Back from three fish farms that want the same thing: a tethered robot that lives in the pen and keeps the net clean by brushing it several times a day. Each farm orders one to four, set up for its own pens. I expect 30 a year.

**The work**
- Net walls to 40 m deep, in sea water from -1 to 20 °C. Protection IP68.
- Clear a band at least 250 mm wide per pass, both up and down and sideways, without turning round.
- Press on the net with up to 40 N and travel at 0.3 m/s against a tide of 0.3 m/s.
- The net is slack twine. Nothing may snag it or draw it in.
- Send a live picture of the way ahead.

**What it meets**
- The cage-side cabinet, with its stop button, gives 380 V DC and 1000 W at the robot.
- The reel holds 60 m of 8 mm tether: power cores, earth, a data pair and an aramid core. Waves jerk it with up to 700 N.
- It goes down through a walkway hatch of 650 by 220 mm and parks in a bay 800 mm high.

**Handling and faults**
- One person lifts it: 17 kg at most in air.
- If power fails it drifts up by itself, with no more than 5 N of lift.
- With any one drive dead it can still be steered home.
- Staff want to see from outside that it is dry within, and it must report water by itself.
- A failed drive is changed on the walkway with hand tools, without opening anything sealed.

Our shop has welding, sheet metal, turning, milling, routing, plastics printing and an electronics bench. Regular suppliers do casting, moulding, forming, rubber, cutting, plating, circuit boards and subsea fittings.

---

## What the net and the tide ask

The worst travel is sideways, brushing against the tide at 0.6 m/s through the water.

- Body: ½ × 1025 × 1.2 × (0.70 × 0.18 m²) × 0.6² = 28 N.
- Tether, 40 m in the tide: ½ × 1025 × 1.2 × (40 × 0.008 m²) × 0.3² = 18 N.
- Brush friction, taken as half of 40 N: 20 N.

That makes 66 N along the net, 40 N onto it, and 0.4 MPa of water pressure at 40 m.

## Holding on to something slack

| Question | Chosen | Rejected, and why |
|---|---|---|
| Grip and travel | Eight fixed thrusters | Tracks: slack twine gives way, so they need pressing thrust as well. Six thrusters: six motions use all six, so one dead drive loses one motion |
| Brushing | Four fixed laths, 340 mm | Rollers: each cleans only across its axis, so two directions need two sets of drives |
| Dry housing | One clear tube | Aluminium tube: cools better, but hides the inside |
| Body | Flat plates, formed covers | Moulded hull: a large mould for 30 a year, recut for each farm's changes |
| Plates | 8 mm HDPE | 3 mm aluminium: sinks with 5 kg/m² in sea water and needs foam; HDPE lifts 0.6 kg/m² |

Four thrusters at x = ±172, y = ±116 press the robot on the net and control its tilt. Four at the corners lie at 45° in the deck's plane, each with a 323 mm arm for turning. Any three of either set still control that set's three motions.

The tube lies down the middle, tether end up and dome down, so the camera looks along the net.

## Eight equal thrusters

A 76 mm propeller of equal pitch runs in a 78 mm throat. With an estimated thrust coefficient of 0.42, it gives 0.42 × 1025 × 50² × 0.076⁴ = 36 N at 3,000 rpm.

| Each propeller shaft | Needed at 36 N | Available |
|---|---|---|
| Torque | 0.055 (estimate) × 1025 × 50² × 0.076⁵ = 0.36 N m | 0.024 N m/A × 15 A = 0.36 rated; 0.47 peak at 20 A |
| Thrust bearing | 36 N / 56 mm² × 1.2 m/s ≈ 0.8 MPa m/s | 0.8 dry; it runs in water |
| Deck bracket at peak, 47 N | 47 × 57 / 228 mm³ = 12 MPa, ribs ignored | about 45 MPa for printed PA12 |

The propeller screws straight onto a flooded outrunner motor. There is no gearbox, and no shaft seal that could leak into the housing. Two plastic bushes carry a 4.92 mm stainless shaft.

Travel uses two corner thrusters ahead and two astern. Equal thrust both ways would give 4 × 36 × cos 45° = 102 N. If astern gives only half, 76 N remains, still above 66 N.

Four thrusters at 11 A and four pressing lightly draw about 50 A of the converter's 66 A at 15 V. All eight at full thrust would need 88 A, so the control board holds the thrusters' sum at 60 A.

## A net side with little to catch

The net plate's outline is rounded to R3 on the net side and its screws are countersunk. Guards cover the deck thrusters' inlets. Their slots are under 10 mm wide, and a small inner ring closes what would be a 22 mm hole in front of each nose cone to 6 mm. The deck brackets' nuts are reached through two 96 by 92 mm windows in the net plate, so a grille with 8 mm slots is screwed over each. Guards and grilles stand 3 mm proud and the lead ties 1.2 mm. The bristles reach 33 mm.

The plates stand 24 mm apart on acetal spacers. HDPE creeps, so a disc spring under each frame nut keeps about 270 N on the joint.

## The dry tube

Cast acrylic, 114.3 by 101.6 mm and 540 long, takes the converter and boards on one tray. With the modulus halved to 1.5 GPa for creep, a long tube collapses at 2E/(1-ν²) × (t/D)³ = 0.7 MPa, with D the mean diameter, against 0.4.

Each end plug has two O-rings squeezed 20%. Straps with rubber liners hold the tube. Lengthways it has 2 mm of play between stops in the deck, because the HDPE deck shrinks about 1.2 mm more than the housing over 564 mm and 25 K.

At full power 70 W must leave the housing, most of it through the aluminium cap. Tray to sea is about 0.6 K/W through heat pipes, bridge and cap, beside 1.8 through the tube wall. Together that is 0.45 K/W, so the tray reaches 52 °C in a 20 °C sea.

## Taking the tether's jerk

The aramid core forms an eye round an 8 mm U-bolt, so no pull reaches the power cores. The line pulls 9.6 mm above the deck nuts. On one leg's thread root that is 700 × 9.6 / 26.5 mm³ = 254 MPa. Annealed 316 yields below this, so the anchor is bent from drawn rod with a yield of at least 300 MPa. Nut preload, the thread's notch and repeated jerks aren't in this sum; fatigue has to be worked out, and may ask for thicker rod. An acetal block between the plates takes the tilting moment.

## How 30 a year are made

| Pieces | Material | Process and what it asks |
|---|---|---|
| Deck, net plate, cradles, straps | HDPE | Routed; rounded inside corners |
| Spacers, cover posts; anchor block | Acetal | Turned; milled |
| Covers | ASA, 3 mm | Thermoformed; 6° draft |
| Ducts, nose cones, propellers, brackets, guards, grilles, clips, camera carrier, controller clamps | PA12 | Powder printed; no moulds for two propeller hands |
| Cap, dome flange, dome ring, motor bases | 6061, anodised | Turned, then drilled; all but the ring also milled |
| Tray; heat bridge | 6061 | Laser cut and milled; milled |
| Main tube | Cast acrylic | Ends bored, then drilled |
| Shafts, trim bars; anchor | 316 | Turned, shafts ground; bent and threaded |
| Floats; liners | Foam; EPDM | Cut |
| Power and control boards | FR4 | Etched and assembled |

Bought: motors, speed controllers, converter, modem, camera, dome, brushes, port fittings, seals and screws.

## Leads, assembly and repair

Each thruster's lead lies between the plates, rises behind the cap and ends in a wet plug. Thirteen M10 ports serve eight thrusters, power, data, vent, depth sensor and lamp.

1. Bolt the deck thrusters to the deck, then add spacers, block and net plate.
2. Fit posts, corner thrusters, leads, cradles and floats.
3. Wire the tether's end into the housing, then close and vacuum test it on the bench. Strap it in and mate the plugs.
4. Bolt the tether's eye down with its anchor, then add covers, trim bars, guards, grilles and brushes.

A dead thruster is unplugged from outside; for a deck thruster the window grille comes off too, to reach its bracket's nuts. Most leads are tied down under the tube, so the other seven plugs, the covers, trim bars and straps come off and the housing is lifted out first, still sealed and still on its tether.

## Check against the brief

| Target | Verdict |
|---|---|
| 250 mm band, both ways | Width met by calculation: 328 mm over each lath's bristles, but with opposite laths in line 12 mm strips would stay unbrushed in the middle and near each end. The laths of each pair stand 20 mm out of line lengthways, so that each brushes the other's gaps: 328 - 20 = 308 mm. The 2 mm gaps between tufts line up on both laths; if bent bristles don't cover them in a test, laths with closer tufts are needed |
| 40 N pressing | Met by calculation: 4 × 36 = 144 N available |
| 0.3 m/s against the tide | To be tested with grilles and added cameras on: 66 N needed, 76 to 102 N expected without them |
| No snagging | Missed: the deck inlets and the net plate's windows are guarded, but twelve duct ends are open, the deck thrusters' outlets and both ends of the corner ducts. Removable grilles must close them, against fingers too. Their shape round spinners and nose cones has to be worked out; the thrust they take comes off the 76 to 102 N above and has to be measured. The 24 mm gap round the plates' rim and the net plate's 10 to 16 mm drains and socket holes are open too, and must be closed or narrowed. To be tested |
| Picture ahead | Missed except when moving dome first; the one fixed camera does not see ahead on the way up or sideways. Cameras looking up and to both sides must be added; all thirteen ports are taken, so their connection has to be worked out |
| 40 m, IP68 | Tube calculated; housing, outside controllers and added cameras to be pressure tested |
| -1 to 20 °C | Heat and shrinkage calculated; to be tested |
| 380 V, 1000 W | Met by calculation: thrusters at 64 A would take 64 A × 15 V / 0.96 = 1000 W by themselves, and the boards' 1 A adds 16 W. With the limit at 60 A all together take 61 A × 15 V / 0.96 = 953 W. To be tested |
| 8 mm tether, 700 N | Fits; the anchor's fatigue is open, and the drawn rod needs a pull test |
| Hatch 650 × 220, bay 800 | Hatch met as drawn: 554 × 180. Bay not shown: 698 long, but about 780 with the grip on the tether and 850 with its slack loop; how they fold below 800 has to be worked out |
| 17 kg | Met as drawn: about 14.6 kg, which leaves 2.4 kg for the parts not yet drawn and their floats |
| Rises, 5 N at most | About 1.5 N without the tether: enough for 150 g / 40 m, under 4 g per metre in water. The tether's weight has to be asked of the buyer; if it is heavier, it needs floats. To be tested. Cutting 10 mm off both trim bars adds 0.7 N |
| One drive dead | Control met in layout. With a corner drive dead, two push straight: 2 × 36 × cos 45° = 51 N, or 25 N astern at half thrust, against 7 + 18 = 25 N from the tide. That leaves no margin astern, so astern thrust has to be measured and, if short, raised |
| Dry inside visible, water reported | Met: clear tube, two leak probes |
| Drive change without opening seals | For a thruster nothing sealed is opened; lifting the housing aside on the tether's slack is to be tested. Missed for a speed controller, which sits inside the housing. The controllers must move out, potted, one to each thruster; their room and cooling have to be worked out |
| 30 a year | No injection moulds or casting patterns; the shop's hours for 30 × 8 = 240 thrusters have to be worked out, and what each farm's pens need asked of the buyer |

Weak spots that stay open:

- The thrust bushes run at their dry limit at 36 N and above it at peak thrust, so their limit in water has to be asked of the maker; if it is too low, the thrust face must grow. Wear needs a long test.
- Missing tufts at the brush screws leave three 12 mm gaps in each lath. Two are brushed only by the other lath of the pair; the third lies just outside the 308 mm band and stays unbrushed.
- Without thrust the robot leans an estimated 13° away from the net; about 1 N from each deck thruster should right it.
- Hard braking can lift the 15 V rail to about 18 V, the camera's limit. Thrust must be ramped down, and the power board's surge clamp must hold the rail below that.

I have yet to draw the duct ends' grilles with the rim's and holes' closures, added cameras and outside controllers; the model below lacks them. They change the weight, the lean and the lift, of which 1.5 N is only 150 g, so all three have to be worked out again, and the size checked against hatch and bay. All three hold up its release, the grilles first.

design.py (build123d, millimetres) builds the pieces and their assembly, and ends with product, the parts list, where each made piece names the folder of its shop programs. Its other words: bodies: what moves as one, the first standing still; joins: how the copies of a body hold; joints: a tree, each at 0 in the pose drawn; cables: drawn only; order: each copy with the way it comes from, and how far; show: about six seconds of the product at work; yearly: how many are made in a year; spec: the ratings, loads, sizes and flows of such a product; drives: what moves each axis; balances: it walks, flies, swims or balances. Part 1 of 3:

FILE: design.py
"""Tethered net-brushing robot for fish farms: two routed plates, eight ducted thrusters, one clear pressure housing."""
import functools
import math

from build123d import *


# The robot's own frame: x across the deck, y toward the tether, z out of the covers, zero under the deck's middle.
SIDES = (-1, 1)
UP = (Align.CENTER, Align.CENTER, Align.MIN)
DOWN = (Align.CENTER, Align.CENTER, Align.MAX)
CLEAR = {3: 3.4, 4: 4.5, 5: 5.5, 8: 9, 10: 10.2}  # clearance holes
PITCH = {3: 0.5, 4: 0.7, 5: 0.8, 8: 1.25, 10: 1.5, 12: 1}
CAP_HEAD = {3: (5.5, 3, 2.5), 4: (7, 4, 3), 5: (8.5, 5, 4)}  # ISO 4762: across, high, key
BUTTON_HEAD = {3: (5.7, 1.65, 2), 4: (7.6, 2.2, 2.5), 5: (9.5, 2.75, 3)}  # ISO 7380
SUNK_HEAD = {3: (6.72, 2), 4: (8.96, 2.5), 5: (11.2, 3)}  # ISO 10642: across, key
PAN_HEAD = {2.2: (4.2, 1.8)}  # tapping screw
WOOD_HEAD = {3: (6, 2)}  # countersunk, cuts its own thread: across, key
NUT = {3: (5.5, 2.4, 4), 5: (8, 4.7, 6.2), 8: (13, 6.8, 6.8)}  # flats, hexagon's height, height in all
WASHER = {5: (5.3, 10, 1), 8: (8.4, 16, 1.6)}
LOCK_WASHER = {4: (4.1, 7.6, 0.9), 5: (5.1, 9.2, 1.2)}  # DIN 127 B
DISC_SPRING = (5.2, 10, 0.5, 0.6)  # DIN 2093 A: bore, outside, thick, fitted height; 0.75 free, so it presses with 270 N
INSERT_L = 6
LEAD_IN = 0.5

# Deck plate
PLATE_T = 8
PLATE_R = 6  # corners of both outlines
NET_EDGE_R = 3  # edges that can touch the net
FACE_EDGE_R = 2
DECK_SIDE, DECK_BULGE = 267, 276
BULGE_Y, BULGE_RUN = 112, 16
DECK_REAR, DECK_FRONT = 314, -322
REAR_RAIL_X, REAR_RAIL_Y = 62, 325
NOSE_X, NOSE_Y = 78, -333
TONGUE_X, TONGUE_Y = 16, 340
TUBE_SLOT_X, SHOULDER_X, SHOULDER_PLAY = 42, 18, 1  # the housing lies between the slot's end and two shoulders; the deck shrinks 1.2 more than it in a cold sea
LOBE_OUT, LOBE_HALF = 382, 49
RAIL_SLOT_R = 3.5
REAR_SLOTS = [(17, 33, 303, 320), (37, 57, 303, 320), (105, 141, 301, 309), (145, 190, 301, 309)]  # x from, to; y from, to
SIDE_SLOTS = [(254, 262, 150, 193), (254, 262, 197, 236)]
LEAD_WINDOW = (10, 42, 281, 299)  # passes a lead's plug
DECK_DRAINS = [(188, 22, 50, 8), (112, -220, 50, 12), (84, -267, 40, 12)]  # x, y, length, width
DECK_BORE = 104
POD_WINDOW = (94, 68)  # across the duct, along it
POD_TAIL = (66, 46)  # a propeller comes off in place: width, reach
POD_NOTCH = (12, 47)  # for the lead: width, reach

# Net plate, brushes and guards
GAP = 24  # between the plates
NET_Z = -GAP - PLATE_T
NET_X, NET_Y, NET_DIAGONAL = 253, 303, 372
NET_BORE = 92
NET_WINDOWS = [(110, 206, -46, 46)]
NET_WINDOW_R, SOCKET_WAY = 12, 16  # a socket reaches the strap nuts through the net plate
NET_DRAINS = [(118, -212, 60, 14), (92, -264, 44, 10)]
BRUSH_X, BRUSH_Y = 239, 236
LATH = (340, 20, 8)
LATH_HOLES = (-150, 0, 150)
LATH_SHIFT = 10  # opposite laths are moved opposite ways, so that each brushes the other's gaps
TUFT_ROOT, TUFT_TIP, TUFT_L, TUFT_PITCH, TUFT_ROWS = 4, 8, 25, 10, 11
GUARD_D, GUARD_T, GUARD_BAR, GUARD_RINGS, GUARD_SPOKES = 112, 3, 2.4, (3, 11, 23, 35), 6
GRILLE, GRILLE_SCREW, GRILLE_SLOT, GRILLE_ROWS = 112, 50, (8, 28), (9, 3)  # over each window; it comes off to reach the bracket nuts
GUARD_SCREW_R, GUARD_PILOT = 51, 2.2
SPACER_D, SPACER_SEAT = 16, (16.3, 1.5)  # each stands in a recess under the deck
SPACER_L = GAP + SPACER_SEAT[1]
POSTS = [(88, -180), (88, -248), (88, 0), (222, 0), (80, 218), (155, 187), (155, -187)]  # the first two carry the trim bars
POST_THREAD, POST_RECESS = 16, (11, 9)  # the recess covers the frame bolt's nut
LEAD_D, PIGTAIL_D = 6.3, 5.6  # 3 x 1.5 mm2 with its jacket, and without it inside the tube
LANES, LANE_Z = (17, 23.5, 30), LEAD_D / 2 - GAP  # the thruster leads lie on the net plate, in reach through the tube's slot
LANE_TIES, TIE_SPAN = (-190, -100, -20, 125, 180), 21
TIE_W, TIE_T, TIE_HEAD, TIE_HOLE = 3.6, 1.2, (6, 6, 4), 5

# Covers and floats
COVER_H, COVER_WALL, COVER_DRAFT, COVER_EDGE_R, COVER_CORNER_R = 60, 3, 6, 8, 24
COVER_TOP = PLATE_T + COVER_H
COVER_CLEAR = 0.2  # under the skirt, so that the cover sits on its posts
COVER_IN, COVER_X, COVER_Y, COVER_DIAGONAL = 60, 246, 303, 271
COVER_BORE = 106
COVER_SLOTS = [(184, 0, 44, 5), (106, -233, 45, 9), (79, -278, 25, 9)]
STRAP_NOTCH = (82, 20)  # reach, width
FLOAT_X, FLOAT_OUT, FLOAT_Y, FLOAT_TOP, FLOAT_R = 44, 124, (35, 195), 72, 4
FLOAT_LEDGE = 12  # trapped under the cover
FLOAT_PLAY, FLOAT_NOTCH, BAY_R = 1, (83, 17), 2.5
TRIM_FLOAT, TRIM_FLOAT_AT = (62, 22, 15), (112, 232)
# Trim: 14.4 litres of sea water lift about 0.15 kg more than the robot's 14.6 kg with its leads. At the float test 10 mm off both bars gives 0.7 N.
BAR_D, BAR_L, BAR_X, BAR_Y, BAR_CHAMFER = 25, 190, 65.5, -328, 2
CLIP_W, CLIP_WALL, CLIP_TAB, CLIP_TAB_T, CLIP_GAP = 5, 2.5, 12, (8, 4), 2
BAR_Z = COVER_TOP + CLIP_WALL + BAR_D / 2

# Thrusters: the axis is z, the nose at +z, the mounting pad at -y
DECK_THRUSTER = (172, 116, 36)
POD_OUT, POD_ALONG, POD_Z = 323, 36, 30  # along the diagonal, across it, height
DUCT_HALF, DUCT_R, DUCT_WALL, THROAT_R, THROAT_Z, MOUTH_R = 28, 50, 3, 39, 12, 16  # MOUTH_R: the bell mouth's curve
PAD, PAD_HOLES, PAD_BOSS, PAD_RIB, PAD_HOLE_DEPTH = 54, 19, 8, 2, 8  # four M3 on a 19 square, the usual thruster pad
SEAT_D, SEAT_Z, SEAT_RECESS, SEAT_PLAY = 40, (18, 24), (35, 3), 0.3
STRUT_T, STRUT_TOP, STRUT_ROOT_R = 3, 23, 3
NOSE_TIP, NOSE_ROOM, NOSE_SCREW_Z = 55, (15, 14), 29.5
FLOOD_D = 4  # holes that let the air out of nose and bell, and the sea in to the bushes
BASE_D, BASE_Z, SPIGOT_D, SPIGOT_Z, STEM_D, STEM_Z = 36, 13, 14, 22, 11.96, -8
BASE_SCREW_R, LEAD_R, LEAD_HOLE, LEAD_TURN = 14, 12.5, 7, 41
BUSH_BORE, BUSH_D, BUSH_L, BUSH_FLANGE, BUSH_T = 5, 7, 5, 11, 1  # seats 7 H7
END_PLAY, BUSH_LEAD_IN, SHAFT_CHAMFER = 0.1, 0.3, 0.3
STATOR_D, STATOR_BORE, STATOR_L = 28.8, 12, 20
BELL_D, BELL_BORE, BELL_Z, BELL_FLOOR, BELL_SCREW_R = 36, 29.6, (-16, 11), -10.2, 9
SHAFT_D, SHAFT_PRESS_D, SHAFT_END = 4.92, 5.03, 27  # 0.08 of play in the bushes
GROOVE_D, GROOVE_W, GROOVE_Z, E_CLIP = 4, 0.75, 24.2, (9, 0.7)  # for DIN 6799 4
PROP_D, PROP_PITCH, HUB_D, HUB_Z, HUB_PLAY, SPINNER_TIP, PROP_SCREW_Z = 76, 76, 41, 10, 0.4, -42, -21
BLADE = [(15, 22, 3.6), (23, 28, 3), (31, 33, 2.4), (39, 34, 1.8)]  # radius, chord, thickness
BLADE_Z, BLADE_EDGE = -1, 0.9
HEAD_ROOM = 6.4  # counterbore for an M3 cap screw
BRACKET_W, BRACKET_T, BRACKET_H, BRACKET_FOOT, BRACKET_BOLTS, BRACKET_RIB = 38, 6, 44, (62, 30), (24, 20), 3

# Pressure housing: cap and flange have their zero at the tube's end, +z outward
TUBE_D, TUBE_BORE, TUBE_Z, TUBE_FRONT, TUBE_REAR = 114.3, 101.6, 50, -300, 240
TUBE_L = TUBE_REAR - TUBE_FRONT
SEAL_BORE, SEAL_BORE_L, SEAL_LEAD = 104, 32, 3  # 1.2 a side comes off the cast bore
RELIEF_D, RELIEF_L = 105.6, 11  # the O-rings pass the lock holes without touching them
PLUG_D, PLUG_L, PLUG_LEAD, PILOT_D, PILOT_L = 103.8, 29, 0.8, 105.4, 10.2
RING_BORE, RING_CORD, RING_ROOT, RING_GROOVE, RING_AT = 98, 3.5, 98.4, 4.7, (14.5, 21.5)  # O-rings squeezed 20%
LOCK_AT, LOCK_HOLE, LOCK_THREAD, LOCK_TURNS = 8, 6, 7, (90, 210, 330)  # the heads seat on the plug and stand loose in the acrylic, as pegs
PRY_D, PRY_W, PRY_DEPTH = 20, 2, 4.3  # two slots under each collar, to lever the plug out
CAP_COLLAR, CAP_POCKET, CAP_FLOOR = 6, 90, 13
FLANGE_COLLAR, FLANGE_BORE = 10, 80
FACE_RING, FACE_CORD, FACE_GROOVE_IN, FACE_GROOVE = 85, 2.5, 42.1, (3.3, 1.9)
DOME_R, DOME_WALL, DOME_RIM = 44, 4, (98, 4)
DOME_RING_T, DOME_RING_BORE, DOME_SCREW_R, DOME_SCREWS, DOME_THREAD = 8, 89, 53, 6, 7
DOME_RECESS, DOME_RING_GAP = 98.6, 0.4  # the ring bears on the dome's rim, not on the flange
# The ports are tapped M10 and stand 19 or more apart: a box spanner of 20 goes on each from outside
LEAD_PORTS = [(10, -16.5), (20, -33), (30, -16.5), (39.5, 0)]  # x and height: front corner, front deck, rear deck, rear corner
TETHER_PORT, LAMP_PORT, DATA_PORT, VENT_PORT, DEPTH_PORT = (-10, 16.5), (10, 16.5), (20, 33), (-20, 33), (0, -33)
PORTS = [(s * x, h) for s in SIDES for x, h in LEAD_PORTS] + [TETHER_PORT, LAMP_PORT, DATA_PORT, VENT_PORT, DEPTH_PORT]
GLAND_FLANGE, GLAND_FLATS, GLAND_HEX, GLAND_NECK, GLAND_H, GLAND_THREAD = (16, 2.5), 13.6, 8, 13, 18, 16  # M10 x 1.5 penetrators
SOCKET_NOSE, SOCKET_KEY, LEAD_SLEEVE, LEAD_PLUG = (12, 15), 2, (15, 22), (10, 30)  # wet connectors: across, and how far from the cap
PLUG_WAY = LEAD_SLEEVE[0] + 1  # a duct's motor seat passes the lead's plug
ANODE_D, ANODE_H, ANODE_THREAD = 16, 12, 10
GLAND_RING, GLAND_CORD, GLAND_GROOVE = 11, 1.5, (2, 1.15)
STRAPS_Y, STRAP_W, STRAP_WALL, LINER_T, LINER_SQUEEZE, LINER_ANGLE = (-128, 99), 12, 5, 3, 0.5, 356
SADDLE_R = TUBE_D / 2 + LINER_T - LINER_SQUEEZE
EAR_X, EAR_T, STRAP_BOLT_X, CRADLE_R = 80, 10, 73, 4  # the ears shut on each other, which sets the liner's squeeze
CRADLE_KEEL = [(28, -16.5), (52, -4)]  # it hangs through the deck
KEEL_NOTCH = (60, 16)  # reach, width
PORT_FACE, DOME_FACE = TUBE_REAR + CAP_COLLAR, TUBE_FRONT - FLANGE_COLLAR - DOME_RING_T

# Inside the tube: heights are above the tube's axis
BRIDGE, BRIDGE_SCREW_X, BRIDGE_THREAD = (60, 36, 14), 11, 10
BRIDGE_Y = TUBE_REAR - CAP_FLOOR
TRAY_T, TRAY_Z, TRAY_X, TRAY_Y, TRAY_NECK, TRAY_R = 6, 3, 44, (-265, BRIDGE_Y - 2), (BRIDGE[0] / 2, 156), 3
TRAY_TOP, BRIDGE_H = TRAY_Z + TRAY_T, TRAY_Z - BRIDGE[2] / 2
TRAY_SCREWS = [(s * 21, y) for s in SIDES for y in (196, 206)]
PIPE, PIPE_X, PIPE_Y, PIPE_PLAY = (10.5, 300, 4), 9, 69, 0.2  # two flat heat pipes, sunk in the tray from the converter to the bridge
TRAY_WINDOW = (-35, 35, -142, -114)
CONVERTER, CONVERTER_Y, CONVERTER_R = (56, 290, 30), 35, 4
CONVERTER_SCREWS = [(s * 22, y) for s in SIDES for y in (-70, 170)]
STUD_X, STUD_Y, STUD_D, STUD_HOLE = 12, -96, 10, 15
INLET, INLET_SUNK, INLET_H, INLET_POLES = (18, 16, 14), 6, 24, 7.62  # the converter's sealed plug
EARTH_AT, LUG_PALM, LUG_TUBE, LUG_REACH = (-36, 100), (8, 1.6, 4.3), (4.2, 2.6, 7), 14
SENSOR_AT = (-36, -80)  # a thermistor beside the converter's hotter end
TRAY_TIE_Y, TRAY_TIE_X = -43, 35
ESC, ESC_X, ESC_Y, ESC_PLUG = (17, 32, 7), (13.5, 32), (140, 60), (11, 8, 5.5)
ESC_CLAMP_T, ESC_CLAMP_W, ESC_CLAMP_SCREW, ESC_CLAMP_RIB = 4, 24, 7, 1.6
BOARD_T, BOARD_R, BOARD_HOLE, BOARD_SCREW_X = 1.6, 3, 3.2, 33
POWER_BOARD, POWER_Y, POWER_STANDOFF, POWER_SCREWS_Y = (76, 126), -59, 10, (-106, -30)
OUTLET, OUTLET_X, OUTLET_Y, OUTLET_PINS, OUTLET_PIN = (10.2, 24, 5.2), (8, 24), (-60, -8), 5, (1.6, 1.9)  # XT30PW-F
OUTLET_BACK, OUTLET_LEGS, OUTLET_LEG = 2, (11, 5), (0.8, 1)  # body behind its pins; its legs: apart, ahead of the pins; leg and hole
CONTROL_BOARD, CONTROL_Y, CONTROL_STANDOFF, CONTROL_SCREWS_Y = (76, 120), -204, 6, (-240, -158)
BLUE_LAMP = (-32, -256)
MODEM, MODEM_Y, MODEM_SCREWS_Y = (40, 65, 12), -202, (-226, -178)
CARRIER_D, CARRIER_T, CARRIER_VENT, SHELF, SHELF_SCREWS = 99.6, 4, (16, 35), (52, 16, 8), (18, -257)
TOWER, TOWER_L, TOWER_BORE, TOWER_PILOT = 35, 43, 28, (1.7, 8)
CAMERA, CAMERA_HOLES, LENS = 32, 28, (14, 22)  # M12 board camera
PROBE, FINGER = (3, 12, 8), (3, 8, 33)  # the finger holds a leak probe in the dome's tip, 11 below the lens: 10 ml wet it
CAMERA_Y = TRAY_Y[0] - CARRIER_T - TOWER_L
PROBE_AT = (TOWER / 2 + FINGER[0] - 1, CAMERA_Y - FINGER[2], 0)
DRIP_AT = (11, CONVERTER_Y + CONVERTER[1] / 2, INLET_H)  # a second probe on the converter's top end, under the ports

# Tether
TETHER_D, DATA_D, LINE_D, CABLE_PLAY = 8, 3, 4, 0.2
ANCHOR_D, ANCHOR_Y, ANCHOR_R, ANCHOR_Z, ANCHOR_END, ANCHOR_THREAD = 8, 316, 12, 26, -22, 40
SLEEVE_D, SLEEVE_L, SLEEVE_HEAD, SLEEVE_THREAD, SLEEVE_KEY = 10, 22, 16, 15, 5  # countersunk sleeve nuts M8, flush with the net plate
BLOCK_HALF, BLOCK_Y, BLOCK_R, BLOCK_BOLT = (7, 10), (254, 287, 296, 338), 4, (0, 262)  # the block between the plates that takes the anchor's moment
GRIP, GRIP_AT, GRIP_TURN = (25, 40, 14), (-30, 398, 22), 25
GRIP_LEGS, GRIP_GAP, GRIP_LINES, GRIP_CREST = 10.5, (4, 8), (2.1, 7.5), (15, 11)  # the load line's legs: across, high
FERRULE_L, FERRULE_WALL = 16, 2
BIGHT, LINE_BIGHT = (0, 340, 26.5), (0, 336, 14)  # centre and radius of tether and load line round the anchor; the line bears first
WRAP_D, WRAP_L = 12, 13

HOVER = -(TUBE_FRONT - FLANGE_COLLAR - DOME_RIM[1] - DOME_R)
POSE = Pos(0, 0, HOVER) * Rot(90, 0, 0)


# ---------------------------------------------------------------- places in the plane of the deck

def diagonal(out, along=0):
    """A point so far out along the diagonal and so far across it, from a corner thruster's middle plane."""
    return ((out - POD_ALONG - along) / math.sqrt(2), (out + POD_ALONG + along) / math.sqrt(2))


def insert_hole(d):
    return d + 1


def pairs(points):
    return [(s * x, y) for s in SIDES for x, y in points]


def fours(points):
    return [(s * x, t * y) for s in SIDES for t in SIDES for x, y in points]


def ring(radius, count, start=0, centre=(0, 0)):
    turns = [math.radians(start + 360 * k / count) for k in range(count)]
    return [(centre[0] + radius * math.cos(a), centre[1] + radius * math.sin(a)) for a in turns]


def whole(half):
    return half + [(-x, y) for x, y in reversed(half)]


POD = diagonal(POD_OUT)
DECK_BORES = fours([DECK_THRUSTER[:2]])
PAD_Y = DECK_THRUSTER[1] - PAD
BRACKET_HOLES = fours([(DECK_THRUSTER[0] + s * BRACKET_BOLTS[0], PAD_Y - BRACKET_BOLTS[1]) for s in SIDES])
STRAP_HOLES = pairs([(STRAP_BOLT_X, y) for y in STRAPS_Y])
ANCHOR_HOLES = [(0, ANCHOR_Y + s * ANCHOR_R) for s in SIDES]
FRAME_HOLES = pairs(POSTS) + [BLOCK_BOLT]
POD_HOLES = fours([diagonal(POD_OUT + s * PAD_HOLES / 2, t * PAD_HOLES / 2) for s in SIDES for t in SIDES])
BRUSH_HOLES = [(x + s * LATH_SHIFT, s * BRUSH_Y) for s in SIDES for x in LATH_HOLES] + [(s * BRUSH_X, y + s * LATH_SHIFT) for s in SIDES for y in LATH_HOLES]
GRILLES = pairs([((x0 + x1) / 2, (y0 + y1) / 2) for x0, x1, y0, y1 in NET_WINDOWS])
GUARD_HOLES = [p for centre in DECK_BORES for p in ring(GUARD_SCREW_R, 3, 90, centre)]
GUARD_HOLES += [(x + s * GRILLE_SCREW, y + t * GRILLE_SCREW) for x, y in GRILLES for s in SIDES for t in SIDES]
LANE_TIE_HOLES = pairs([(LANES[1] + s * TIE_SPAN / 2, y) for s in SIDES for y in LANE_TIES])
TRIM_TIE_SPAN = TRIM_FLOAT[1] + 3.4  # drawn tight, the tie bears on the inner rims of its holes
TRIM_TIE_HOLES = ring(TRIM_TIE_SPAN / 2, 2, 45, TRIM_FLOAT_AT)
BASE_HOLES = ring(BASE_SCREW_R, 3, 90)
DOME_HOLES = ring(DOME_SCREW_R, DOME_SCREWS, 30)
POWER_HOLES = pairs([(BOARD_SCREW_X, y) for y in POWER_SCREWS_Y])
CONTROL_HOLES = pairs([(BOARD_SCREW_X, y) for y in CONTROL_SCREWS_Y])
ESC_CLAMP_HOLES = [(0, y + s * ESC_CLAMP_SCREW) for y in ESC_Y for s in SIDES]
OUTLETS = [(s * x, y) for s in SIDES for y in OUTLET_Y for x in OUTLET_X]
ESCS = [(s * x, y) for s in SIDES for y in ESC_Y for x in ESC_X]


def windows(boxes, radius, spread=pairs):
    """Openings with round corners, given by their limits and mirrored."""
    with BuildSketch(mode=Mode.PRIVATE) as sketch:
        for x0, x1, y0, y1 in boxes:
            with Locations(*sorted(set(spread([((x0 + x1) / 2, (y0 + y1) / 2)])))):
                RectangleRounded(x1 - x0, y1 - y0, radius)
    return sketch.sketch


def slots(table, spread=pairs):
    with BuildSketch(mode=Mode.PRIVATE) as sketch:
        for x, y, length, width in table:
            with Locations(*spread([(x, y)])):
                SlotOverall(length, width)
    return sketch.sketch


def discs(points, d):
    with BuildSketch(mode=Mode.PRIVATE) as sketch:
        with Locations(*points):
            Circle(d / 2)
    return sketch.sketch


def outline(points, radius=0):
    """A closed figure of straight sides, its corners rounded."""
    with BuildSketch(mode=Mode.PRIVATE) as sketch:
        with BuildLine():
            Polyline(*points, close=True)
        make_face()
        if radius:
            fillet(sketch.vertices(), radius)
    return sketch.sketch


def upright(profile):
    """A turned piece's section (radius, z), stood up for the revolve."""
    return Plane.XZ * outline(profile)


# ---------------------------------------------------------------- frame

def deck_outline():
    (ax, ay), (bx, by) = diagonal(LOBE_OUT, LOBE_HALF), diagonal(LOBE_OUT, -LOBE_HALF)
    side = [(bx, by), (DECK_SIDE, by - bx + DECK_SIDE), (DECK_SIDE, BULGE_Y + BULGE_RUN), (DECK_BULGE, BULGE_Y)]
    reach, half = KEEL_NOTCH[0], KEEL_NOTCH[1] / 2
    notches = [p for y in reversed(STRAPS_Y) for p in ((TUBE_SLOT_X, y + half), (reach, y + half), (reach, y - half), (TUBE_SLOT_X, y - half))]
    shoulder = [(TUBE_SLOT_X, DOME_FACE - SHOULDER_PLAY), (SHOULDER_X, DOME_FACE - SHOULDER_PLAY), (SHOULDER_X, NOSE_Y)]
    front = [(TUBE_SLOT_X, PORT_FACE + SHOULDER_PLAY), *notches, *shoulder, (NOSE_X, NOSE_Y), (NOSE_X + BULGE_RUN, DECK_FRONT), (ax - ay - DECK_FRONT, DECK_FRONT), (ax, -ay)]
    rear = [(ax, ay), (ax - ay + DECK_REAR, DECK_REAR), (REAR_RAIL_X + BULGE_RUN, DECK_REAR), (REAR_RAIL_X, REAR_RAIL_Y), (TONGUE_X, REAR_RAIL_Y), (TONGUE_X, TONGUE_Y)]
    return outline(whole(front + [(x, -y) for x, y in side] + side[::-1] + rear), PLATE_R)


def pod_windows():
    wide, long, notch = POD_WINDOW[0] / 2, POD_WINDOW[1] / 2, POD_NOTCH[0] / 2
    half = [(POD_TAIL[0] / 2, -POD_TAIL[1]), (POD_TAIL[0] / 2, -long), (wide, -long), (wide, long), (notch, long), (notch, POD_NOTCH[1])]
    corners = [diagonal(POD_OUT + out, along) for out, along in whole(half)]
    return [outline([(s * x, t * y) for x, y in corners][::s * t], RAIL_SLOT_R + 1) for s in SIDES for t in SIDES]


def deck_openings():
    return [windows(REAR_SLOTS + [LEAD_WINDOW], RAIL_SLOT_R), windows(SIDE_SLOTS, RAIL_SLOT_R, fours), slots(DECK_DRAINS), discs(DECK_BORES, DECK_BORE), *pod_windows()]


def make_deck_plate():
    with BuildPart() as deck:
        extrude(deck_outline(), PLATE_T, dir=(0, 0, 1))
        fillet(deck.edges().group_by(Axis.Z)[0], NET_EDGE_R)
        fillet(deck.edges().group_by(Axis.Z)[-1], FACE_EDGE_R)
        for opening in deck_openings():
            extrude(opening, PLATE_T, dir=(0, 0, 1), mode=Mode.SUBTRACT)
        with Locations(*FRAME_HOLES, *BRACKET_HOLES, *STRAP_HOLES):
            Hole(CLEAR[5] / 2)
        with Locations(*ANCHOR_HOLES):
            Hole(CLEAR[ANCHOR_D] / 2)
        extrude(discs(pairs(POSTS), SPACER_SEAT[0]), SPACER_SEAT[1], dir=(0, 0, 1), mode=Mode.SUBTRACT)
    return deck.part


def net_outline():
    reach = NET_DIAGONAL * math.sqrt(2)
    half = [(reach - NET_Y, -NET_Y), (NET_X, NET_X - reach), (NET_X, reach - NET_X), (reach - NET_Y, NET_Y), (TONGUE_X, NET_Y), (TONGUE_X, TONGUE_Y)]
    return outline(whole(half), PLATE_R)


def net_openings():
    return [windows(NET_WINDOWS, NET_WINDOW_R), slots(NET_DRAINS), discs(DECK_BORES, NET_BORE), discs(STRAP_HOLES, SOCKET_WAY)]


NET_SINKS = [(3, SUNK_HEAD[3][0], POD_HOLES), (5, SUNK_HEAD[5][0], FRAME_HOLES), (SLEEVE_D, SLEEVE_HEAD, ANCHOR_HOLES)]


def make_net_plate():
    """Its net side lies on z = 0."""
    with BuildPart() as plate:
        extrude(net_outline(), PLATE_T, dir=(0, 0, 1))
        fillet(plate.edges().group_by(Axis.Z)[0], NET_EDGE_R)
        for opening in net_openings():
            extrude(opening, PLATE_T, dir=(0, 0, 1), mode=Mode.SUBTRACT)
        for d, head, places in NET_SINKS:
            with Locations(*[Location((x, y, 0), (180, 0, 0)) for x, y in places]):
                CounterSinkHole(CLEAR[d] / 2, head / 2, counter_sink_angle=90)
        for d, places in ((TIE_HOLE, LANE_TIE_HOLES), (insert_hole(4), BRUSH_HOLES), (GUARD_PILOT, GUARD_HOLES)):
            with Locations(*places):
                Hole(d / 2)
    return plate.part


def make_spacer():
    with BuildPart() as spacer:
        Cylinder(SPACER_D / 2, SPACER_L, align=UP)
        chamfer(spacer.edges().filter_by(GeomType.CIRCLE), LEAD_IN)
        Hole(CLEAR[5] / 2)
    return spacer.part


def anchor_block_outline():
    """Narrow where the thruster leads rise beside it."""
    return outline(whole([(BLOCK_HALF[k // 2], y) for k, y in enumerate(BLOCK_Y)]), BLOCK_R)


def make_anchor_block():
    with BuildPart() as block:
        extrude(anchor_block_outline(), GAP, dir=(0, 0, 1))
        for d, places in ((5, [BLOCK_BOLT]), (SLEEVE_D, ANCHOR_HOLES)):
            with Locations(*places):
                Hole(CLEAR[d] / 2)
    return block.part


POST_L = COVER_H - COVER_WALL


def make_cover_post():
    """Screwed on the frame bolt's end, over its nut: it carries the cover, and the frame stays tight without it."""
    with BuildPart() as post:
        Cylinder(SPACER_D / 2, POST_L, align=UP)
        chamfer(post.edges().filter_by(GeomType.CIRCLE), LEAD_IN)
        Cylinder(POST_RECESS[0] / 2, POST_RECESS[1], align=UP, mode=Mode.SUBTRACT)
        for end in (Location((0, 0, POST_L)), Location((0, 0, POST_RECESS[1]), (180, 0, 0))):
            with Locations(end):
                tapped(5, POST_THREAD)
    return post.part


def tapped(d, depth):
    """A blind thread, with the tap drill's hole three pitches deeper."""
    Cylinder(d / 2, depth, align=DOWN, mode=Mode.SUBTRACT)
    Cylinder((d - PITCH[d]) / 2, depth + 3 * PITCH[d], align=DOWN, mode=Mode.SUBTRACT)


def cover_body(inset, below=0):
    """The formed shape of a right-hand cover, whole; inset by the wall it is the forming tool."""
    slope = math.tan(math.radians(COVER_DRAFT))
    shrink = inset / math.cos(math.radians(COVER_DRAFT))
    with BuildPart(mode=Mode.PRIVATE) as body:
        for z in (-below, COVER_H - inset):
            step = shrink + z * slope
            x, y, reach = COVER_X - step, COVER_Y - step, (COVER_DIAGONAL - step) * math.sqrt(2)
            with BuildSketch(Plane.XY.offset(z)):
                add(outline([(step, -y), (reach - y, -y), (x, x - reach), (x, reach - x), (reach - y, y), (step, y)], COVER_CORNER_R - step))
        loft(ruled=True)
        fillet(body.edges().group_by(Axis.Z)[-1], COVER_EDGE_R - inset)
    return body.part


def float_bay():
    """The cover's opening for the float, which runs into the rear thruster's."""
    with BuildSketch(mode=Mode.PRIVATE) as bay:
        add(windows([(COVER_IN - 2 * FLOAT_R, FLOAT_OUT + FLOAT_PLAY, FLOAT_Y[0] - FLOAT_PLAY, FLOAT_Y[1] + FLOAT_PLAY)], BAY_R, list))
        add(discs([DECK_THRUSTER[:2]], COVER_BORE))
        fillet([v for v in bay.vertices() if abs(v.X - FLOAT_OUT - FLOAT_PLAY) < 0.01 and abs(v.Y - DECK_THRUSTER[1]) < COVER_BORE / 2], FLOAT_R)
    return bay.sketch


def cover_openings():
    notch = (COVER_IN - 2 * FLOAT_R, STRAP_NOTCH[0], STRAPS_Y[0] - STRAP_NOTCH[1] / 2, STRAPS_Y[0] + STRAP_NOTCH[1] / 2)
    return [float_bay(), discs([(DECK_THRUSTER[0], -DECK_THRUSTER[1])], COVER_BORE), slots(COVER_SLOTS, list), windows([notch], FLOAT_R, list)]


@functools.cache
def make_cover_right():
    with BuildPart() as cover:
        add(cover_body(0))
        add(cover_body(COVER_WALL, 1), mode=Mode.SUBTRACT)
        for trim in (Plane.YZ.offset(COVER_IN), Plane.XY.offset(COVER_CLEAR)):
            split(bisect_by=trim, keep=Keep.TOP)
        for opening in cover_openings():
            extrude(Pos(0, 0, COVER_H) * opening, COVER_EDGE_R, dir=(0, 0, -1), mode=Mode.SUBTRACT)
        for d, places in ((CLEAR[5], POSTS), (TIE_HOLE, TRIM_TIE_HOLES)):
            with Locations(*[(x, y, COVER_H) for x, y in places]):
                Hole(d / 2, COVER_EDGE_R)
    return cover.part


def make_cover_left():
    with BuildPart() as cover:
        add(mirror(make_cover_right(), Plane.YZ, mode=Mode.PRIVATE))
    return cover.part


FLOAT_H = FLOAT_TOP - PLATE_T
FLOAT_COVE_R = TUBE_D / 2 + 1


def float_outline():
    y0, y1 = FLOAT_Y[0] - FLOAT_LEDGE, FLOAT_Y[1] + FLOAT_LEDGE
    with BuildSketch(mode=Mode.PRIVATE) as plan:
        add(outline([(FLOAT_X, y0), (FLOAT_OUT, y0), (FLOAT_OUT, y1), (FLOAT_X, y1)], FLOAT_R))
        add(discs([DECK_THRUSTER[:2]], COVER_BORE), mode=Mode.SUBTRACT)
        with Locations((0, STRAPS_Y[1])):
            SlotOverall(2 * FLOAT_NOTCH[0], FLOAT_NOTCH[1], mode=Mode.SUBTRACT)  # room for the cradle
    return plan.sketch


@functools.cache
def make_float_right():
    with BuildPart() as block:
        extrude(float_outline(), FLOAT_H, dir=(0, 0, 1))
        for y, side in zip(FLOAT_Y, (Align.MAX, Align.MIN)):  # the ledges that the cover holds down
            with Locations((0, y, POST_L)):
                Box(COVER_X, 2 * FLOAT_LEDGE, FLOAT_H, align=(Align.MIN, side, Align.MIN), mode=Mode.SUBTRACT)
        with BuildSketch(Plane.XZ):  # the cove that the tube lies in
            with Locations((0, TUBE_Z - PLATE_T)):
                Circle(FLOAT_COVE_R)
                Rectangle(2 * FLOAT_COVE_R, FLOAT_H, align=(Align.CENTER, Align.MIN))
        extrude(amount=-TUBE_REAR, mode=Mode.SUBTRACT)
    return block.part


def make_float_left():
    with BuildPart() as block:
        add(mirror(make_float_right(), Plane.YZ, mode=Mode.PRIVATE))
    return block.part


def make_trim_float():
    with BuildPart() as block:
        with BuildSketch():
            RectangleRounded(*TRIM_FLOAT[:2], FACE_EDGE_R)
        extrude(amount=TRIM_FLOAT[2])
    return block.part


def make_trim_bar():
    with BuildPart() as bar:
        Cylinder(BAR_D / 2, BAR_L, align=UP)
        chamfer(bar.edges().filter_by(GeomType.CIRCLE), BAR_CHAMFER)
    return bar.part


CLIP_H = sum(CLIP_TAB_T) + CLIP_GAP


def make_bar_clip():
    """A slit ring about y with two tabs, which the post's screw draws shut; zero under the screw."""
    reach, high = POSTS[0][0] - BAR_X, BAR_Z - COVER_TOP
    with BuildPart() as clip:
        with BuildSketch(Plane.XZ):
            with Locations((-reach, high)):
                Circle(BAR_D / 2 + CLIP_WALL)
            Rectangle(reach, CLIP_H, align=(Align.MAX, Align.MIN))
        extrude(amount=CLIP_W / 2, both=True)
        Cylinder(CLIP_TAB / 2, CLIP_H, align=UP)
        with Locations(Location((-reach, 0, high), (90, 0, 0))):
            Cylinder(BAR_D / 2, CLIP_TAB, mode=Mode.SUBTRACT)
        with Locations((0, 0, CLIP_TAB_T[0] + CLIP_GAP / 2)):
            Box(2 * reach, 2 * CLIP_TAB, CLIP_GAP, mode=Mode.SUBTRACT)
        Hole(CLEAR[5] / 2)
    return clip.part


def cradle_outline():
    """Seen along the tube, whose axis is the zero."""
    half = [*CRADLE_KEEL, (CRADLE_KEEL[1][0], PLATE_T), (EAR_X, PLATE_T), (EAR_X, TUBE_Z)]
    with BuildSketch(mode=Mode.PRIVATE) as plan:
        add(outline(whole([(x, z - TUBE_Z) for x, z in half])))
        fillet([v for v in plan.vertices() if abs(v.X) < EAR_X], CRADLE_R)
        Circle(SADDLE_R, mode=Mode.SUBTRACT)
    return plan.sketch


def make_cradle():
    with BuildPart() as cradle:
        extrude(cradle_outline(), STRAP_W, dir=(0, 0, 1))
        with Locations(*[Location((s * STRAP_BOLT_X, 0, STRAP_W / 2), (90, 0, 0)) for s in SIDES]):
            Hole(CLEAR[5] / 2)
    return cradle.part


def strap_outline():
    with BuildSketch(mode=Mode.PRIVATE) as plan:
        Circle(SADDLE_R + STRAP_WALL)
        Rectangle(2 * EAR_X, 2 * EAR_T)
        Circle(SADDLE_R, mode=Mode.SUBTRACT)
        Rectangle(3 * EAR_X, 2 * EAR_X, align=(Align.CENTER, Align.MAX), mode=Mode.SUBTRACT)
        fillet([v for v in plan.vertices() if abs(v.Y - EAR_T) < 0.01 and abs(v.X) < EAR_X], CRADLE_R)
        fillet([v for v in plan.vertices() if v.Y > EAR_T / 2 and abs(v.X) == EAR_X], FACE_EDGE_R)
    return plan.sketch


def make_strap():
    with BuildPart() as strap:
        extrude(strap_outline(), STRAP_W, dir=(0, 0, 1))
        with Locations(*[Location((s * STRAP_BOLT_X, 0, STRAP_W / 2), (90, 0, 0)) for s in SIDES]):
            Hole(CLEAR[5] / 2)
    return strap.part


def make_liner():
    with BuildPart() as liner:
        revolve(upright([(TUBE_D / 2, 0), (TUBE_D / 2 + LINER_T, 0), (TUBE_D / 2 + LINER_T, STRAP_W), (TUBE_D / 2, STRAP_W)]), Axis.Z, LINER_ANGLE)
    return liner.part


def make_anchor():
    """A U-bolt in the plane xz, threaded M8 at both ends."""
    with BuildPart() as anchor:
        with BuildLine(Plane.XZ) as path:
            Line((-ANCHOR_R, ANCHOR_END), (-ANCHOR_R, ANCHOR_Z))
            ThreePointArc((-ANCHOR_R, ANCHOR_Z), (0, ANCHOR_Z + ANCHOR_R), (ANCHOR_R, ANCHOR_Z))
            Line((ANCHOR_R, ANCHOR_Z), (ANCHOR_R, ANCHOR_END))
        with BuildSketch(Plane((-ANCHOR_R, 0, ANCHOR_END))):
            Circle(ANCHOR_D / 2)
        sweep(path=path.line)
    return anchor.part


def make_sleeve_nut():
    """Its countersunk head ends on z = 0."""
    sleeve, head = SLEEVE_D / 2, SLEEVE_HEAD / 2
    socket = key_socket(SLEEVE_KEY, 0, SLEEVE_KEY - 1)
    with BuildPart() as nut:
        revolve(upright([(0, 0), (head, 0), (sleeve, sleeve - head), (sleeve, LEAD_IN - SLEEVE_L), (sleeve - LEAD_IN, -SLEEVE_L), (0, -SLEEVE_L)]), Axis.Z)
        with Locations((0, 0, -SLEEVE_L)):
            Cylinder(ANCHOR_D / 2, SLEEVE_THREAD, align=UP, mode=Mode.SUBTRACT)
        add(socket, mode=Mode.SUBTRACT)
    return nut.part


def round_lines(wall):
    """The section round both legs of the load line, with a wall so thick."""
    with BuildSketch(mode=Mode.PRIVATE) as section:
        with Locations((0, GRIP_LINES[1])):
            SlotCenterToCenter(2 * GRIP_LINES[0], LINE_D + 2 * wall)
    return Plane.XZ * section.sketch


def make_ferrule():
    """Pressed on both legs of the load line, it closes the eye."""
    with BuildPart() as ferrule:
        extrude(round_lines(FERRULE_WALL), FERRULE_L / 2, both=True)
        extrude(round_lines(CABLE_PLAY), FERRULE_L / 2, both=True, mode=Mode.SUBTRACT)
    return ferrule.part


def make_tether_grip():
    """Tape, wound over the ferrule and both legs of the tether's bight; it keeps the bight slack and bears no pull."""
    with BuildPart() as grip:
        with BuildSketch(Plane.XZ):
            SlotOverall(GRIP[0], GRIP[2])
            with Locations((0, GRIP_LINES[1])):
                SlotOverall(*GRIP_CREST)
        extrude(amount=GRIP[1] / 2, both=True)
        chamfer(grip.faces().filter_by(Axis.Y).edges(), LEAD_IN)
        with Locations(*[Location((s * GRIP_LEGS / 2, 0, 0), (90, 0, 0)) for s in SIDES]):
            Hole(TETHER_D / 2 + CABLE_PLAY)
        for wall, length in ((CABLE_PLAY, GRIP[1]), (FERRULE_WALL, FERRULE_L)):
            extrude(round_lines(wall), length / 2, both=True, mode=Mode.SUBTRACT)
        with BuildSketch(Plane.XY.offset(GRIP_LINES[1])):  # the ferrule shows between the turns
            RectangleRounded(*GRIP_GAP, 1.5)
        extrude(amount=GRIP_CREST[1], mode=Mode.SUBTRACT)
    return grip.part


def make_guard():
    with BuildPart() as guard:
        with BuildSketch():
            Circle(GUARD_D / 2)
            for r in (NET_BORE / 2, *reversed(GUARD_RINGS)):
                if r in GUARD_RINGS:
                    Circle(r + GUARD_BAR)
                Circle(r, mode=Mode.SUBTRACT)
            with PolarLocations(GUARD_RINGS[0] + 1, GUARD_SPOKES, 90):
                Rectangle(NET_BORE / 2 - GUARD_RINGS[0], GUARD_BAR, align=(Align.MIN, Align.CENTER))
        extrude(amount=GUARD_T)
        fillet(guard.edges().group_by(Axis.Z)[-1].sort_by(SortBy.LENGTH)[-1], FACE_EDGE_R)
        with Locations((0, 0, GUARD_T)), PolarLocations(GUARD_SCREW_R, 3, 90):
            CounterSinkHole(CLEAR[3] / 2, WOOD_HEAD[3][0] / 2, counter_sink_angle=90)
    return guard.part


def make_window_grille():
    with BuildPart() as grille:
        with BuildSketch():
            RectangleRounded(GRILLE, GRILLE, PLATE_R)
        extrude(amount=GUARD_T)
        fillet(grille.edges().group_by(Axis.Z)[-1], FACE_EDGE_R)
        with GridLocations(GRILLE_SLOT[0] + GUARD_BAR, GRILLE_SLOT[1] + GUARD_BAR, *GRILLE_ROWS):
            Box(*GRILLE_SLOT, GUARD_T, align=UP, mode=Mode.SUBTRACT)
        with Locations((0, 0, GUARD_T)), GridLocations(2 * GRILLE_SCREW, 2 * GRILLE_SCREW, 2, 2):
            CounterSinkHole(CLEAR[3] / 2, WOOD_HEAD[3][0] / 2, counter_sink_angle=90)
    return grille.part


def make_brush():
    """A bought lath brush: its back on z = 0, two rows of nylon tufts toward +z."""
    count = LATH[0] // TUFT_PITCH - 1
    tufts = [(x, s * TUFT_ROWS / 2, LATH[2]) for k in range(count) for s in SIDES if (x := (k - (count - 1) / 2) * TUFT_PITCH) not in LATH_HOLES]
    with BuildPart() as brush:
        with BuildSketch():
            RectangleRounded(*LATH[:2], FLOAT_R)
        extrude(amount=LATH[2])
        with Locations(*tufts):
            Cone(TUFT_ROOT / 2, TUFT_TIP / 2, TUFT_L, align=UP)
        with Locations(*[(x, 0, LATH[2]) for x in LATH_HOLES]):
            CounterSinkHole(CLEAR[4] / 2, SUNK_HEAD[4][0] / 2, LATH[2], counter_sink_angle=90)
    return brush.part


def make_tie(corners):
    """A cable tie about y, drawn tight round these corners (x, z); its head stands on the middle of the first side."""
    with BuildPart() as tie:
        with BuildSketch(Plane.XZ):
            add(offset(outline(corners), TIE_T, mode=Mode.PRIVATE))
            add(outline(corners), mode=Mode.SUBTRACT)
        extrude(amount=TIE_W / 2, both=True)
        (x0, z), (x1, _) = corners[:2]
        with Locations(((x0 + x1) / 2, 0, z)):
            Box(*TIE_HEAD, align=UP if x0 > x1 else DOWN)
    return tie.part


def box_corners(half, low, high):
    return [(-half, low), (half, low), (half, high), (-half, high)]


# ---------------------------------------------------------------- thruster

def mouth(depth, angle):
    """A point (radius, z) so deep in the wall of the duct's bell mouth."""
    return (THROAT_R + MOUTH_R - (MOUTH_R - depth) * math.cos(angle), THROAT_Z + (MOUTH_R - depth) * math.sin(angle))


MOUTH_ANGLE = math.acos((THROAT_R + MOUTH_R - DUCT_R + DUCT_WALL / 2) / (MOUTH_R - DUCT_WALL / 2))
LIP = mouth(DUCT_WALL / 2, MOUTH_ANGLE)


def make_duct():
    seat, skirt = SEAT_D / 2, (BASE_D + 2 * SEAT_PLAY) / 2
    with BuildPart() as duct:
        with BuildSketch(Plane.XY.offset(THROAT_Z)) as spider:  # three struts, blended into the seat over their whole depth
            Circle(HUB_D / 2)
            with PolarLocations(0, 3, 30):
                Rectangle(DUCT_R, STRUT_T, align=(Align.MIN, Align.CENTER))
            fillet([v for v in spider.vertices() if math.hypot(v.X, v.Y) < THROAT_R and abs(v.Y) > 1], STRUT_ROOT_R)
        extrude(amount=STRUT_TOP - THROAT_Z)
        revolve(upright([(0, THROAT_Z), *[mouth(DUCT_WALL / 2, MOUTH_ANGLE * k / 4) for k in range(5)], (0, LIP[1])]), Axis.Z, mode=Mode.INTERSECT)
        with BuildSketch(Plane.XZ):
            with BuildLine():
                for depth in (0, DUCT_WALL):
                    ThreePointArc(*[mouth(depth, MOUTH_ANGLE * k / 2) for k in range(3)])
                ThreePointArc(mouth(0, MOUTH_ANGLE), (DUCT_R, LIP[1]), mouth(DUCT_WALL, MOUTH_ANGLE))
                Polyline(mouth(0, 0), (THROAT_R, -DUCT_HALF), (THROAT_R + DUCT_WALL, -DUCT_HALF), mouth(DUCT_WALL, 0))
            make_face()
        revolve(axis=Axis.Z)
        with Locations((0, 0, SEAT_Z[0])):  # motor seat, with a skirt round the motor's base
            Cylinder(seat, SEAT_Z[1] - SEAT_Z[0], align=UP)
            Cylinder(skirt, SEAT_Z[0], align=DOWN, mode=Mode.SUBTRACT)
        with BuildPart(mode=Mode.PRIVATE) as pad:  # four bosses in a frame of ribs
            with BuildSketch(Plane.XZ.offset(PAD)):
                Rectangle(PAD_HOLES + PAD_RIB, PAD_HOLES + PAD_RIB)
                Rectangle(PAD_HOLES - PAD_RIB, PAD_HOLES - PAD_RIB, mode=Mode.SUBTRACT)
                with GridLocations(PAD_HOLES, PAD_HOLES, 2, 2):
                    Circle(PAD_BOSS / 2)
            extrude(amount=SEAT_D / 2 + 2 * PAD_BOSS - PAD)
            Cylinder(THROAT_R + DUCT_WALL / 2, 2 * DUCT_HALF, mode=Mode.SUBTRACT)
        add(pad.part)
        with Locations((0, 0, SEAT_Z[1])):
            CounterBoreHole((SPIGOT_D + SEAT_PLAY) / 2, SEAT_RECESS[0] / 2, SEAT_RECESS[1])
        with Locations(*BASE_HOLES):
            Hole(CLEAR[3] / 2)
        with Locations((0, (PLUG_WAY - LEAD_HOLE) / 2 - LEAD_R)):  # the plug goes through, and the lead lies at the outer edge
            Hole(PLUG_WAY / 2)
        with Locations(Plane.XZ.offset(PAD)), GridLocations(PAD_HOLES, PAD_HOLES, 2, 2):
            Hole(insert_hole(3) / 2, PAD_HOLE_DEPTH)
    return duct.part


def lead_slot():
    """Open to the rim, so that the lead is laid in with its stator and plug on."""
    with BuildSketch(mode=Mode.PRIVATE) as slot:
        with Locations((0, -LEAD_R - SEAT_D / 2)):
            SlotCenterToCenter(SEAT_D, LEAD_HOLE, rotation=90)
    return slot.sketch


def make_nose_cone():
    foot, spigot = SEAT_Z[1] - SEAT_RECESS[1], SEAT_RECESS[0] / 2 - 0.2
    with BuildPart() as nose:
        with BuildSketch(Plane.XZ):
            with BuildLine():
                Spline((SEAT_D / 2, SEAT_Z[1]), (SEAT_D / 3, NOSE_TIP - SEAT_D / 4), (0, NOSE_TIP), tangents=((0, 1), (-1, 0)))
                Polyline((0, NOSE_TIP), (0, foot), (spigot, foot), (spigot, SEAT_Z[1]), (SEAT_D / 2, SEAT_Z[1]))
            make_face()
        revolve(axis=Axis.Z)
        with Locations((0, 0, foot)):  # room for the shaft's end, and a channel that floods it over the seat's rim
            Cylinder(NOSE_ROOM[0] / 2, NOSE_ROOM[1], align=UP, mode=Mode.SUBTRACT)
            Box(2 * SEAT_D, FLOOD_D, SEAT_RECESS[1] + FLOOD_D, align=UP, mode=Mode.SUBTRACT)
        with Locations(*[(x, y, NOSE_TIP) for x, y in BASE_HOLES]):
            CounterBoreHole(CLEAR[3] / 2, HEAD_ROOM / 2, NOSE_TIP - NOSE_SCREW_Z)
        extrude(Pos(0, 0, foot) * lead_slot(), LEAD_TURN + LEAD_HOLE / 2 - foot, dir=(0, 0, 1), mode=Mode.SUBTRACT)
        with Locations(Location((0, 0, foot + NOSE_ROOM[1]), (90, 0, 0))):  # across it, air leaves by the lead's slot or the screw's well opposite
            Cylinder(FLOOD_D / 2, 2 * BASE_SCREW_R, mode=Mode.SUBTRACT)
    return nose.part


def make_propeller(hand):
    """Three blades of constant pitch on a hub that covers the rotor; hand 1 is right-handed."""
    with BuildPart(mode=Mode.PRIVATE) as blade:
        for r, chord, thick in BLADE:
            slope = hand * math.atan(PROP_PITCH / (2 * math.pi * r))
            with BuildSketch(Plane((r, 0, BLADE_Z), x_dir=(0, math.cos(slope), math.sin(slope)), z_dir=(1, 0, 0))):
                with BuildLine():  # a lens, so that it works both ways
                    ends = [(-chord / 2, BLADE_EDGE / 2), (chord / 2, BLADE_EDGE / 2), (chord / 2, -BLADE_EDGE / 2), (-chord / 2, -BLADE_EDGE / 2)]
                    ThreePointArc(ends[0], (0, thick / 2), ends[1])
                    Line(ends[1], ends[2])
                    ThreePointArc(ends[2], (0, -thick / 2), ends[3])
                    Line(ends[3], ends[0])
                make_face()
        loft()
        Cylinder(PROP_D / 2, PROP_D, mode=Mode.INTERSECT)
    with BuildPart() as propeller:
        with BuildSketch(Plane.XZ):
            with BuildLine():
                Spline((HUB_D / 2, BELL_Z[0]), (HUB_D / 3, SPINNER_TIP + HUB_D / 5), (0, SPINNER_TIP), tangents=((0, -1), (-1, 0)))
                Polyline((0, SPINNER_TIP), (0, HUB_Z), (HUB_D / 2, HUB_Z), (HUB_D / 2, BELL_Z[0]))
            make_face()
        revolve(axis=Axis.Z)
        with PolarLocations(0, 3, 60):
            add(blade.part)
        with Locations((0, 0, BELL_Z[0])):
            Cylinder((BELL_D + HUB_PLAY) / 2, PROP_D, align=UP, mode=Mode.SUBTRACT)
        with Locations(*[Location((0, s * BELL_SCREW_R, SPINNER_TIP), (180, 0, 0)) for s in SIDES]):
            CounterBoreHole(CLEAR[3] / 2, HEAD_ROOM / 2, PROP_SCREW_Z - SPINNER_TIP)
        with PolarLocations(BELL_SCREW_R, 2):  # in line with the bell's flood holes
            Hole(FLOOD_D / 2)
    return propeller.part


def make_motor_base():
    stem, flange, spigot, c = STEM_D / 2, BASE_D / 2, SPIGOT_D / 2, LEAD_IN
    with BuildPart() as base:
        revolve(upright([(0, STEM_Z), (stem - c, STEM_Z), (stem, STEM_Z + c), (stem, BASE_Z), (flange - c, BASE_Z), (flange, BASE_Z + c), (flange, SEAT_Z[0]),
                         (spigot, SEAT_Z[0]), (spigot, SPIGOT_Z - c), (spigot - c, SPIGOT_Z), (0, SPIGOT_Z)]), Axis.Z)
        for end in (Location((0, 0, SPIGOT_Z)), Location((0, 0, STEM_Z), (180, 0, 0))):
            with Locations(end):
                CounterSinkHole(BUSH_D / 2, BUSH_D / 2 + BUSH_LEAD_IN, counter_sink_angle=90)
        with Locations(*BASE_HOLES):
            Hole(3 / 2)
        extrude(Pos(0, 0, BASE_Z) * lead_slot(), SEAT_Z[0] - BASE_Z, dir=(0, 0, 1), mode=Mode.SUBTRACT)
    return base.part


def make_shaft():
    run, press, root, c = SHAFT_D / 2, SHAFT_PRESS_D / 2, GROOVE_D / 2, SHAFT_CHAMFER
    with BuildPart() as shaft:
        revolve(upright([(0, BELL_Z[0]), (press - c, BELL_Z[0]), (press, BELL_Z[0] + c), (press, BELL_FLOOR), (run, BELL_FLOOR), (run, GROOVE_Z), (root, GROOVE_Z),
                         (root, GROOVE_Z + GROOVE_W), (run, GROOVE_Z + GROOVE_W), (run, SHAFT_END - c), (run - c, SHAFT_END), (0, SHAFT_END)]), Axis.Z)
    return shaft.part

def make_stator():
    """Twelve wound teeth, potted in epoxy."""
    with BuildPart() as stator:
        with Locations((0, 0, BASE_Z)):
            Cylinder(STATOR_D / 2, STATOR_L, align=DOWN)
        fillet(stator.edges().group_by(Axis.Z)[0], FACE_EDGE_R)
        with Locations((0, 0, BASE_Z - STATOR_L / 2)), PolarLocations(STATOR_D / 2, 12, 15):
            Box(1, 1.5, STATOR_L * 0.7, mode=Mode.SUBTRACT)
        Hole(STATOR_BORE / 2)
    return stator.part


def make_rotor():
    """A steel bell with fourteen coated magnets, and two flood holes in its floor."""
    with BuildPart() as rotor:
        with Locations((0, 0, BELL_Z[0])):
            Cylinder(BELL_D / 2, BELL_Z[1] - BELL_Z[0], align=UP)
        chamfer(rotor.edges().group_by(Axis.Z)[0], LEAD_IN)
        with Locations((0, 0, BELL_FLOOR)):
            Cylinder(BELL_BORE / 2, BELL_D, align=UP, mode=Mode.SUBTRACT)
            with PolarLocations(BELL_BORE / 2, 14):
                Box(3, 1.2, BELL_D, align=UP, mode=Mode.SUBTRACT)
        Hole(BUSH_BORE / 2)
        with PolarLocations(BELL_SCREW_R, 2, 90):
            Hole(3 / 2)
        with PolarLocations(BELL_SCREW_R, 2):
            Hole(FLOOD_D / 2)
    return rotor.part


def make_bush():
    with BuildPart() as bush:
        Cylinder(BUSH_D / 2, BUSH_L - BUSH_T, align=DOWN)
        chamfer(bush.edges().group_by(Axis.Z)[0], BUSH_LEAD_IN)
        Cylinder(BUSH_FLANGE / 2, BUSH_T, align=UP)
        Hole(BUSH_BORE / 2)
    return bush.part


def make_e_clip():
    with BuildPart() as clip:
        with BuildSketch():
            Circle(E_CLIP[0] / 2)
            Circle(GROOVE_D / 2, mode=Mode.SUBTRACT)
            Rectangle(E_CLIP[0], GROOVE_D * 0.85, align=(Align.MIN, Align.CENTER), mode=Mode.SUBTRACT)
        extrude(amount=E_CLIP[1])
    return clip.part


def make_bracket():
    """Holds a deck thruster by its pad: the pad's face is y = 0, the deck z = 0."""
    middle = DECK_THRUSTER[2] - PLATE_T
    with BuildPart() as bracket:
        with BuildSketch():
            RectangleRounded(*BRACKET_FOOT, FLOAT_R, align=(Align.CENTER, Align.MAX))
        extrude(amount=BRACKET_T)
        Box(BRACKET_W, BRACKET_T, BRACKET_H, align=(Align.CENTER, Align.MAX, Align.MIN))
        for x in (-BRACKET_W / 2, BRACKET_W / 2 - BRACKET_RIB):
            extrude(Plane.YZ.offset(x) * outline([(-BRACKET_T, BRACKET_H), (-BRACKET_FOOT[1], BRACKET_T), (-BRACKET_T, BRACKET_T)]), BRACKET_RIB, dir=(1, 0, 0))
        with Locations(*[(s * BRACKET_BOLTS[0], -BRACKET_BOLTS[1]) for s in SIDES]):
            Hole(CLEAR[5] / 2)
        with Locations(Location((0, 0, middle), (90, 0, 0))), GridLocations(PAD_HOLES, PAD_HOLES, 2, 2):
            Hole(CLEAR[3] / 2)
    return bracket.part


# ---------------------------------------------------------------- pressure housing

def radial(radius, z):
    return [Rot(0, 0, turn) * Location((radius, 0, z), (0, 90, 0)) for turn in LOCK_TURNS]


def make_main_tube():
    bore, seal, relief = TUBE_BORE / 2, SEAL_BORE / 2, RELIEF_D / 2
    end = [(TUBE_D / 2, 0), (relief + LEAD_IN, 0), (relief, LEAD_IN), (relief, RELIEF_L), (seal, RELIEF_L + SEAL_LEAD), (seal, SEAL_BORE_L), (bore, SEAL_BORE_L + 1)]
    with BuildPart() as tube:
        revolve(upright(end + [(r, TUBE_L - z) for r, z in reversed(end)]), Axis.Z)
        with Locations(*[place for z in (LOCK_AT, TUBE_L - LOCK_AT) for place in radial(TUBE_D / 2, z)]):
            Hole(LOCK_HOLE / 2, TUBE_D - TUBE_BORE)
    return tube.part


def plug_profile(collar):
    """The outside of cap and flange, from the plug's end to the outer face."""
    plug, root, rim = PLUG_D / 2, RING_ROOT / 2, TUBE_D / 2
    grooves = [p for z in reversed(RING_AT) for p in ((plug, -z - RING_GROOVE), (root, -z - RING_GROOVE), (root, -z), (plug, -z))]
    return [(plug - PLUG_LEAD, -PLUG_L), (plug, PLUG_LEAD - PLUG_L), *grooves, (plug, -RELIEF_L), (PILOT_D / 2, -PILOT_L), (PILOT_D / 2, 0), (rim, 0), (rim, collar - LEAD_IN), (rim - LEAD_IN, collar)]


PRY_SLOTS = pairs([((TUBE_D + PRY_D) / 2 - PRY_DEPTH, 0)])


def make_rear_cap():
    with BuildPart() as cap:
        revolve(upright([(0, -CAP_FLOOR), (CAP_POCKET / 2, -CAP_FLOOR), (CAP_POCKET / 2, -PLUG_L), *plug_profile(CAP_COLLAR), (0, CAP_COLLAR)]), Axis.Z)
        with Locations(*PORTS):
            Hole(10 / 2)
        extrude(discs(PRY_SLOTS, PRY_D), PRY_W, dir=(0, 0, 1), mode=Mode.SUBTRACT)
        with Locations(*[Location((s * BRIDGE_SCREW_X, BRIDGE_H, -CAP_FLOOR), (180, 0, 0)) for s in SIDES]):
            tapped(4, BRIDGE_THREAD)
        with Locations((0, 0, CAP_COLLAR)):
            tapped(4, ANODE_THREAD)
        with Locations(*radial(PILOT_D / 2, -LOCK_AT)):
            tapped(3, LOCK_THREAD)
    return cap.part


def make_anode():
    with BuildPart() as anode:
        Cylinder(ANODE_D / 2, ANODE_H, align=UP)
        fillet(anode.edges().group_by(Axis.Z)[-1], FACE_EDGE_R)
        Hole(CLEAR[4] / 2)
    return anode.part


def make_dome_flange():
    inner, outer, floor = FACE_GROOVE_IN, FACE_GROOVE_IN + FACE_GROOVE[0], FLANGE_COLLAR - FACE_GROOVE[1]
    with BuildPart() as flange:
        revolve(upright([(FLANGE_BORE / 2, -PLUG_L), *plug_profile(FLANGE_COLLAR), (outer, FLANGE_COLLAR), (outer, floor), (inner, floor), (inner, FLANGE_COLLAR), (FLANGE_BORE / 2, FLANGE_COLLAR)]), Axis.Z)
        extrude(discs(PRY_SLOTS, PRY_D), PRY_W, dir=(0, 0, 1), mode=Mode.SUBTRACT)
        with Locations(*[(x, y, FLANGE_COLLAR) for x, y in DOME_HOLES]):
            tapped(3, DOME_THREAD)
        with Locations(*radial(PILOT_D / 2, -LOCK_AT)):
            tapped(3, LOCK_THREAD)
    return flange.part
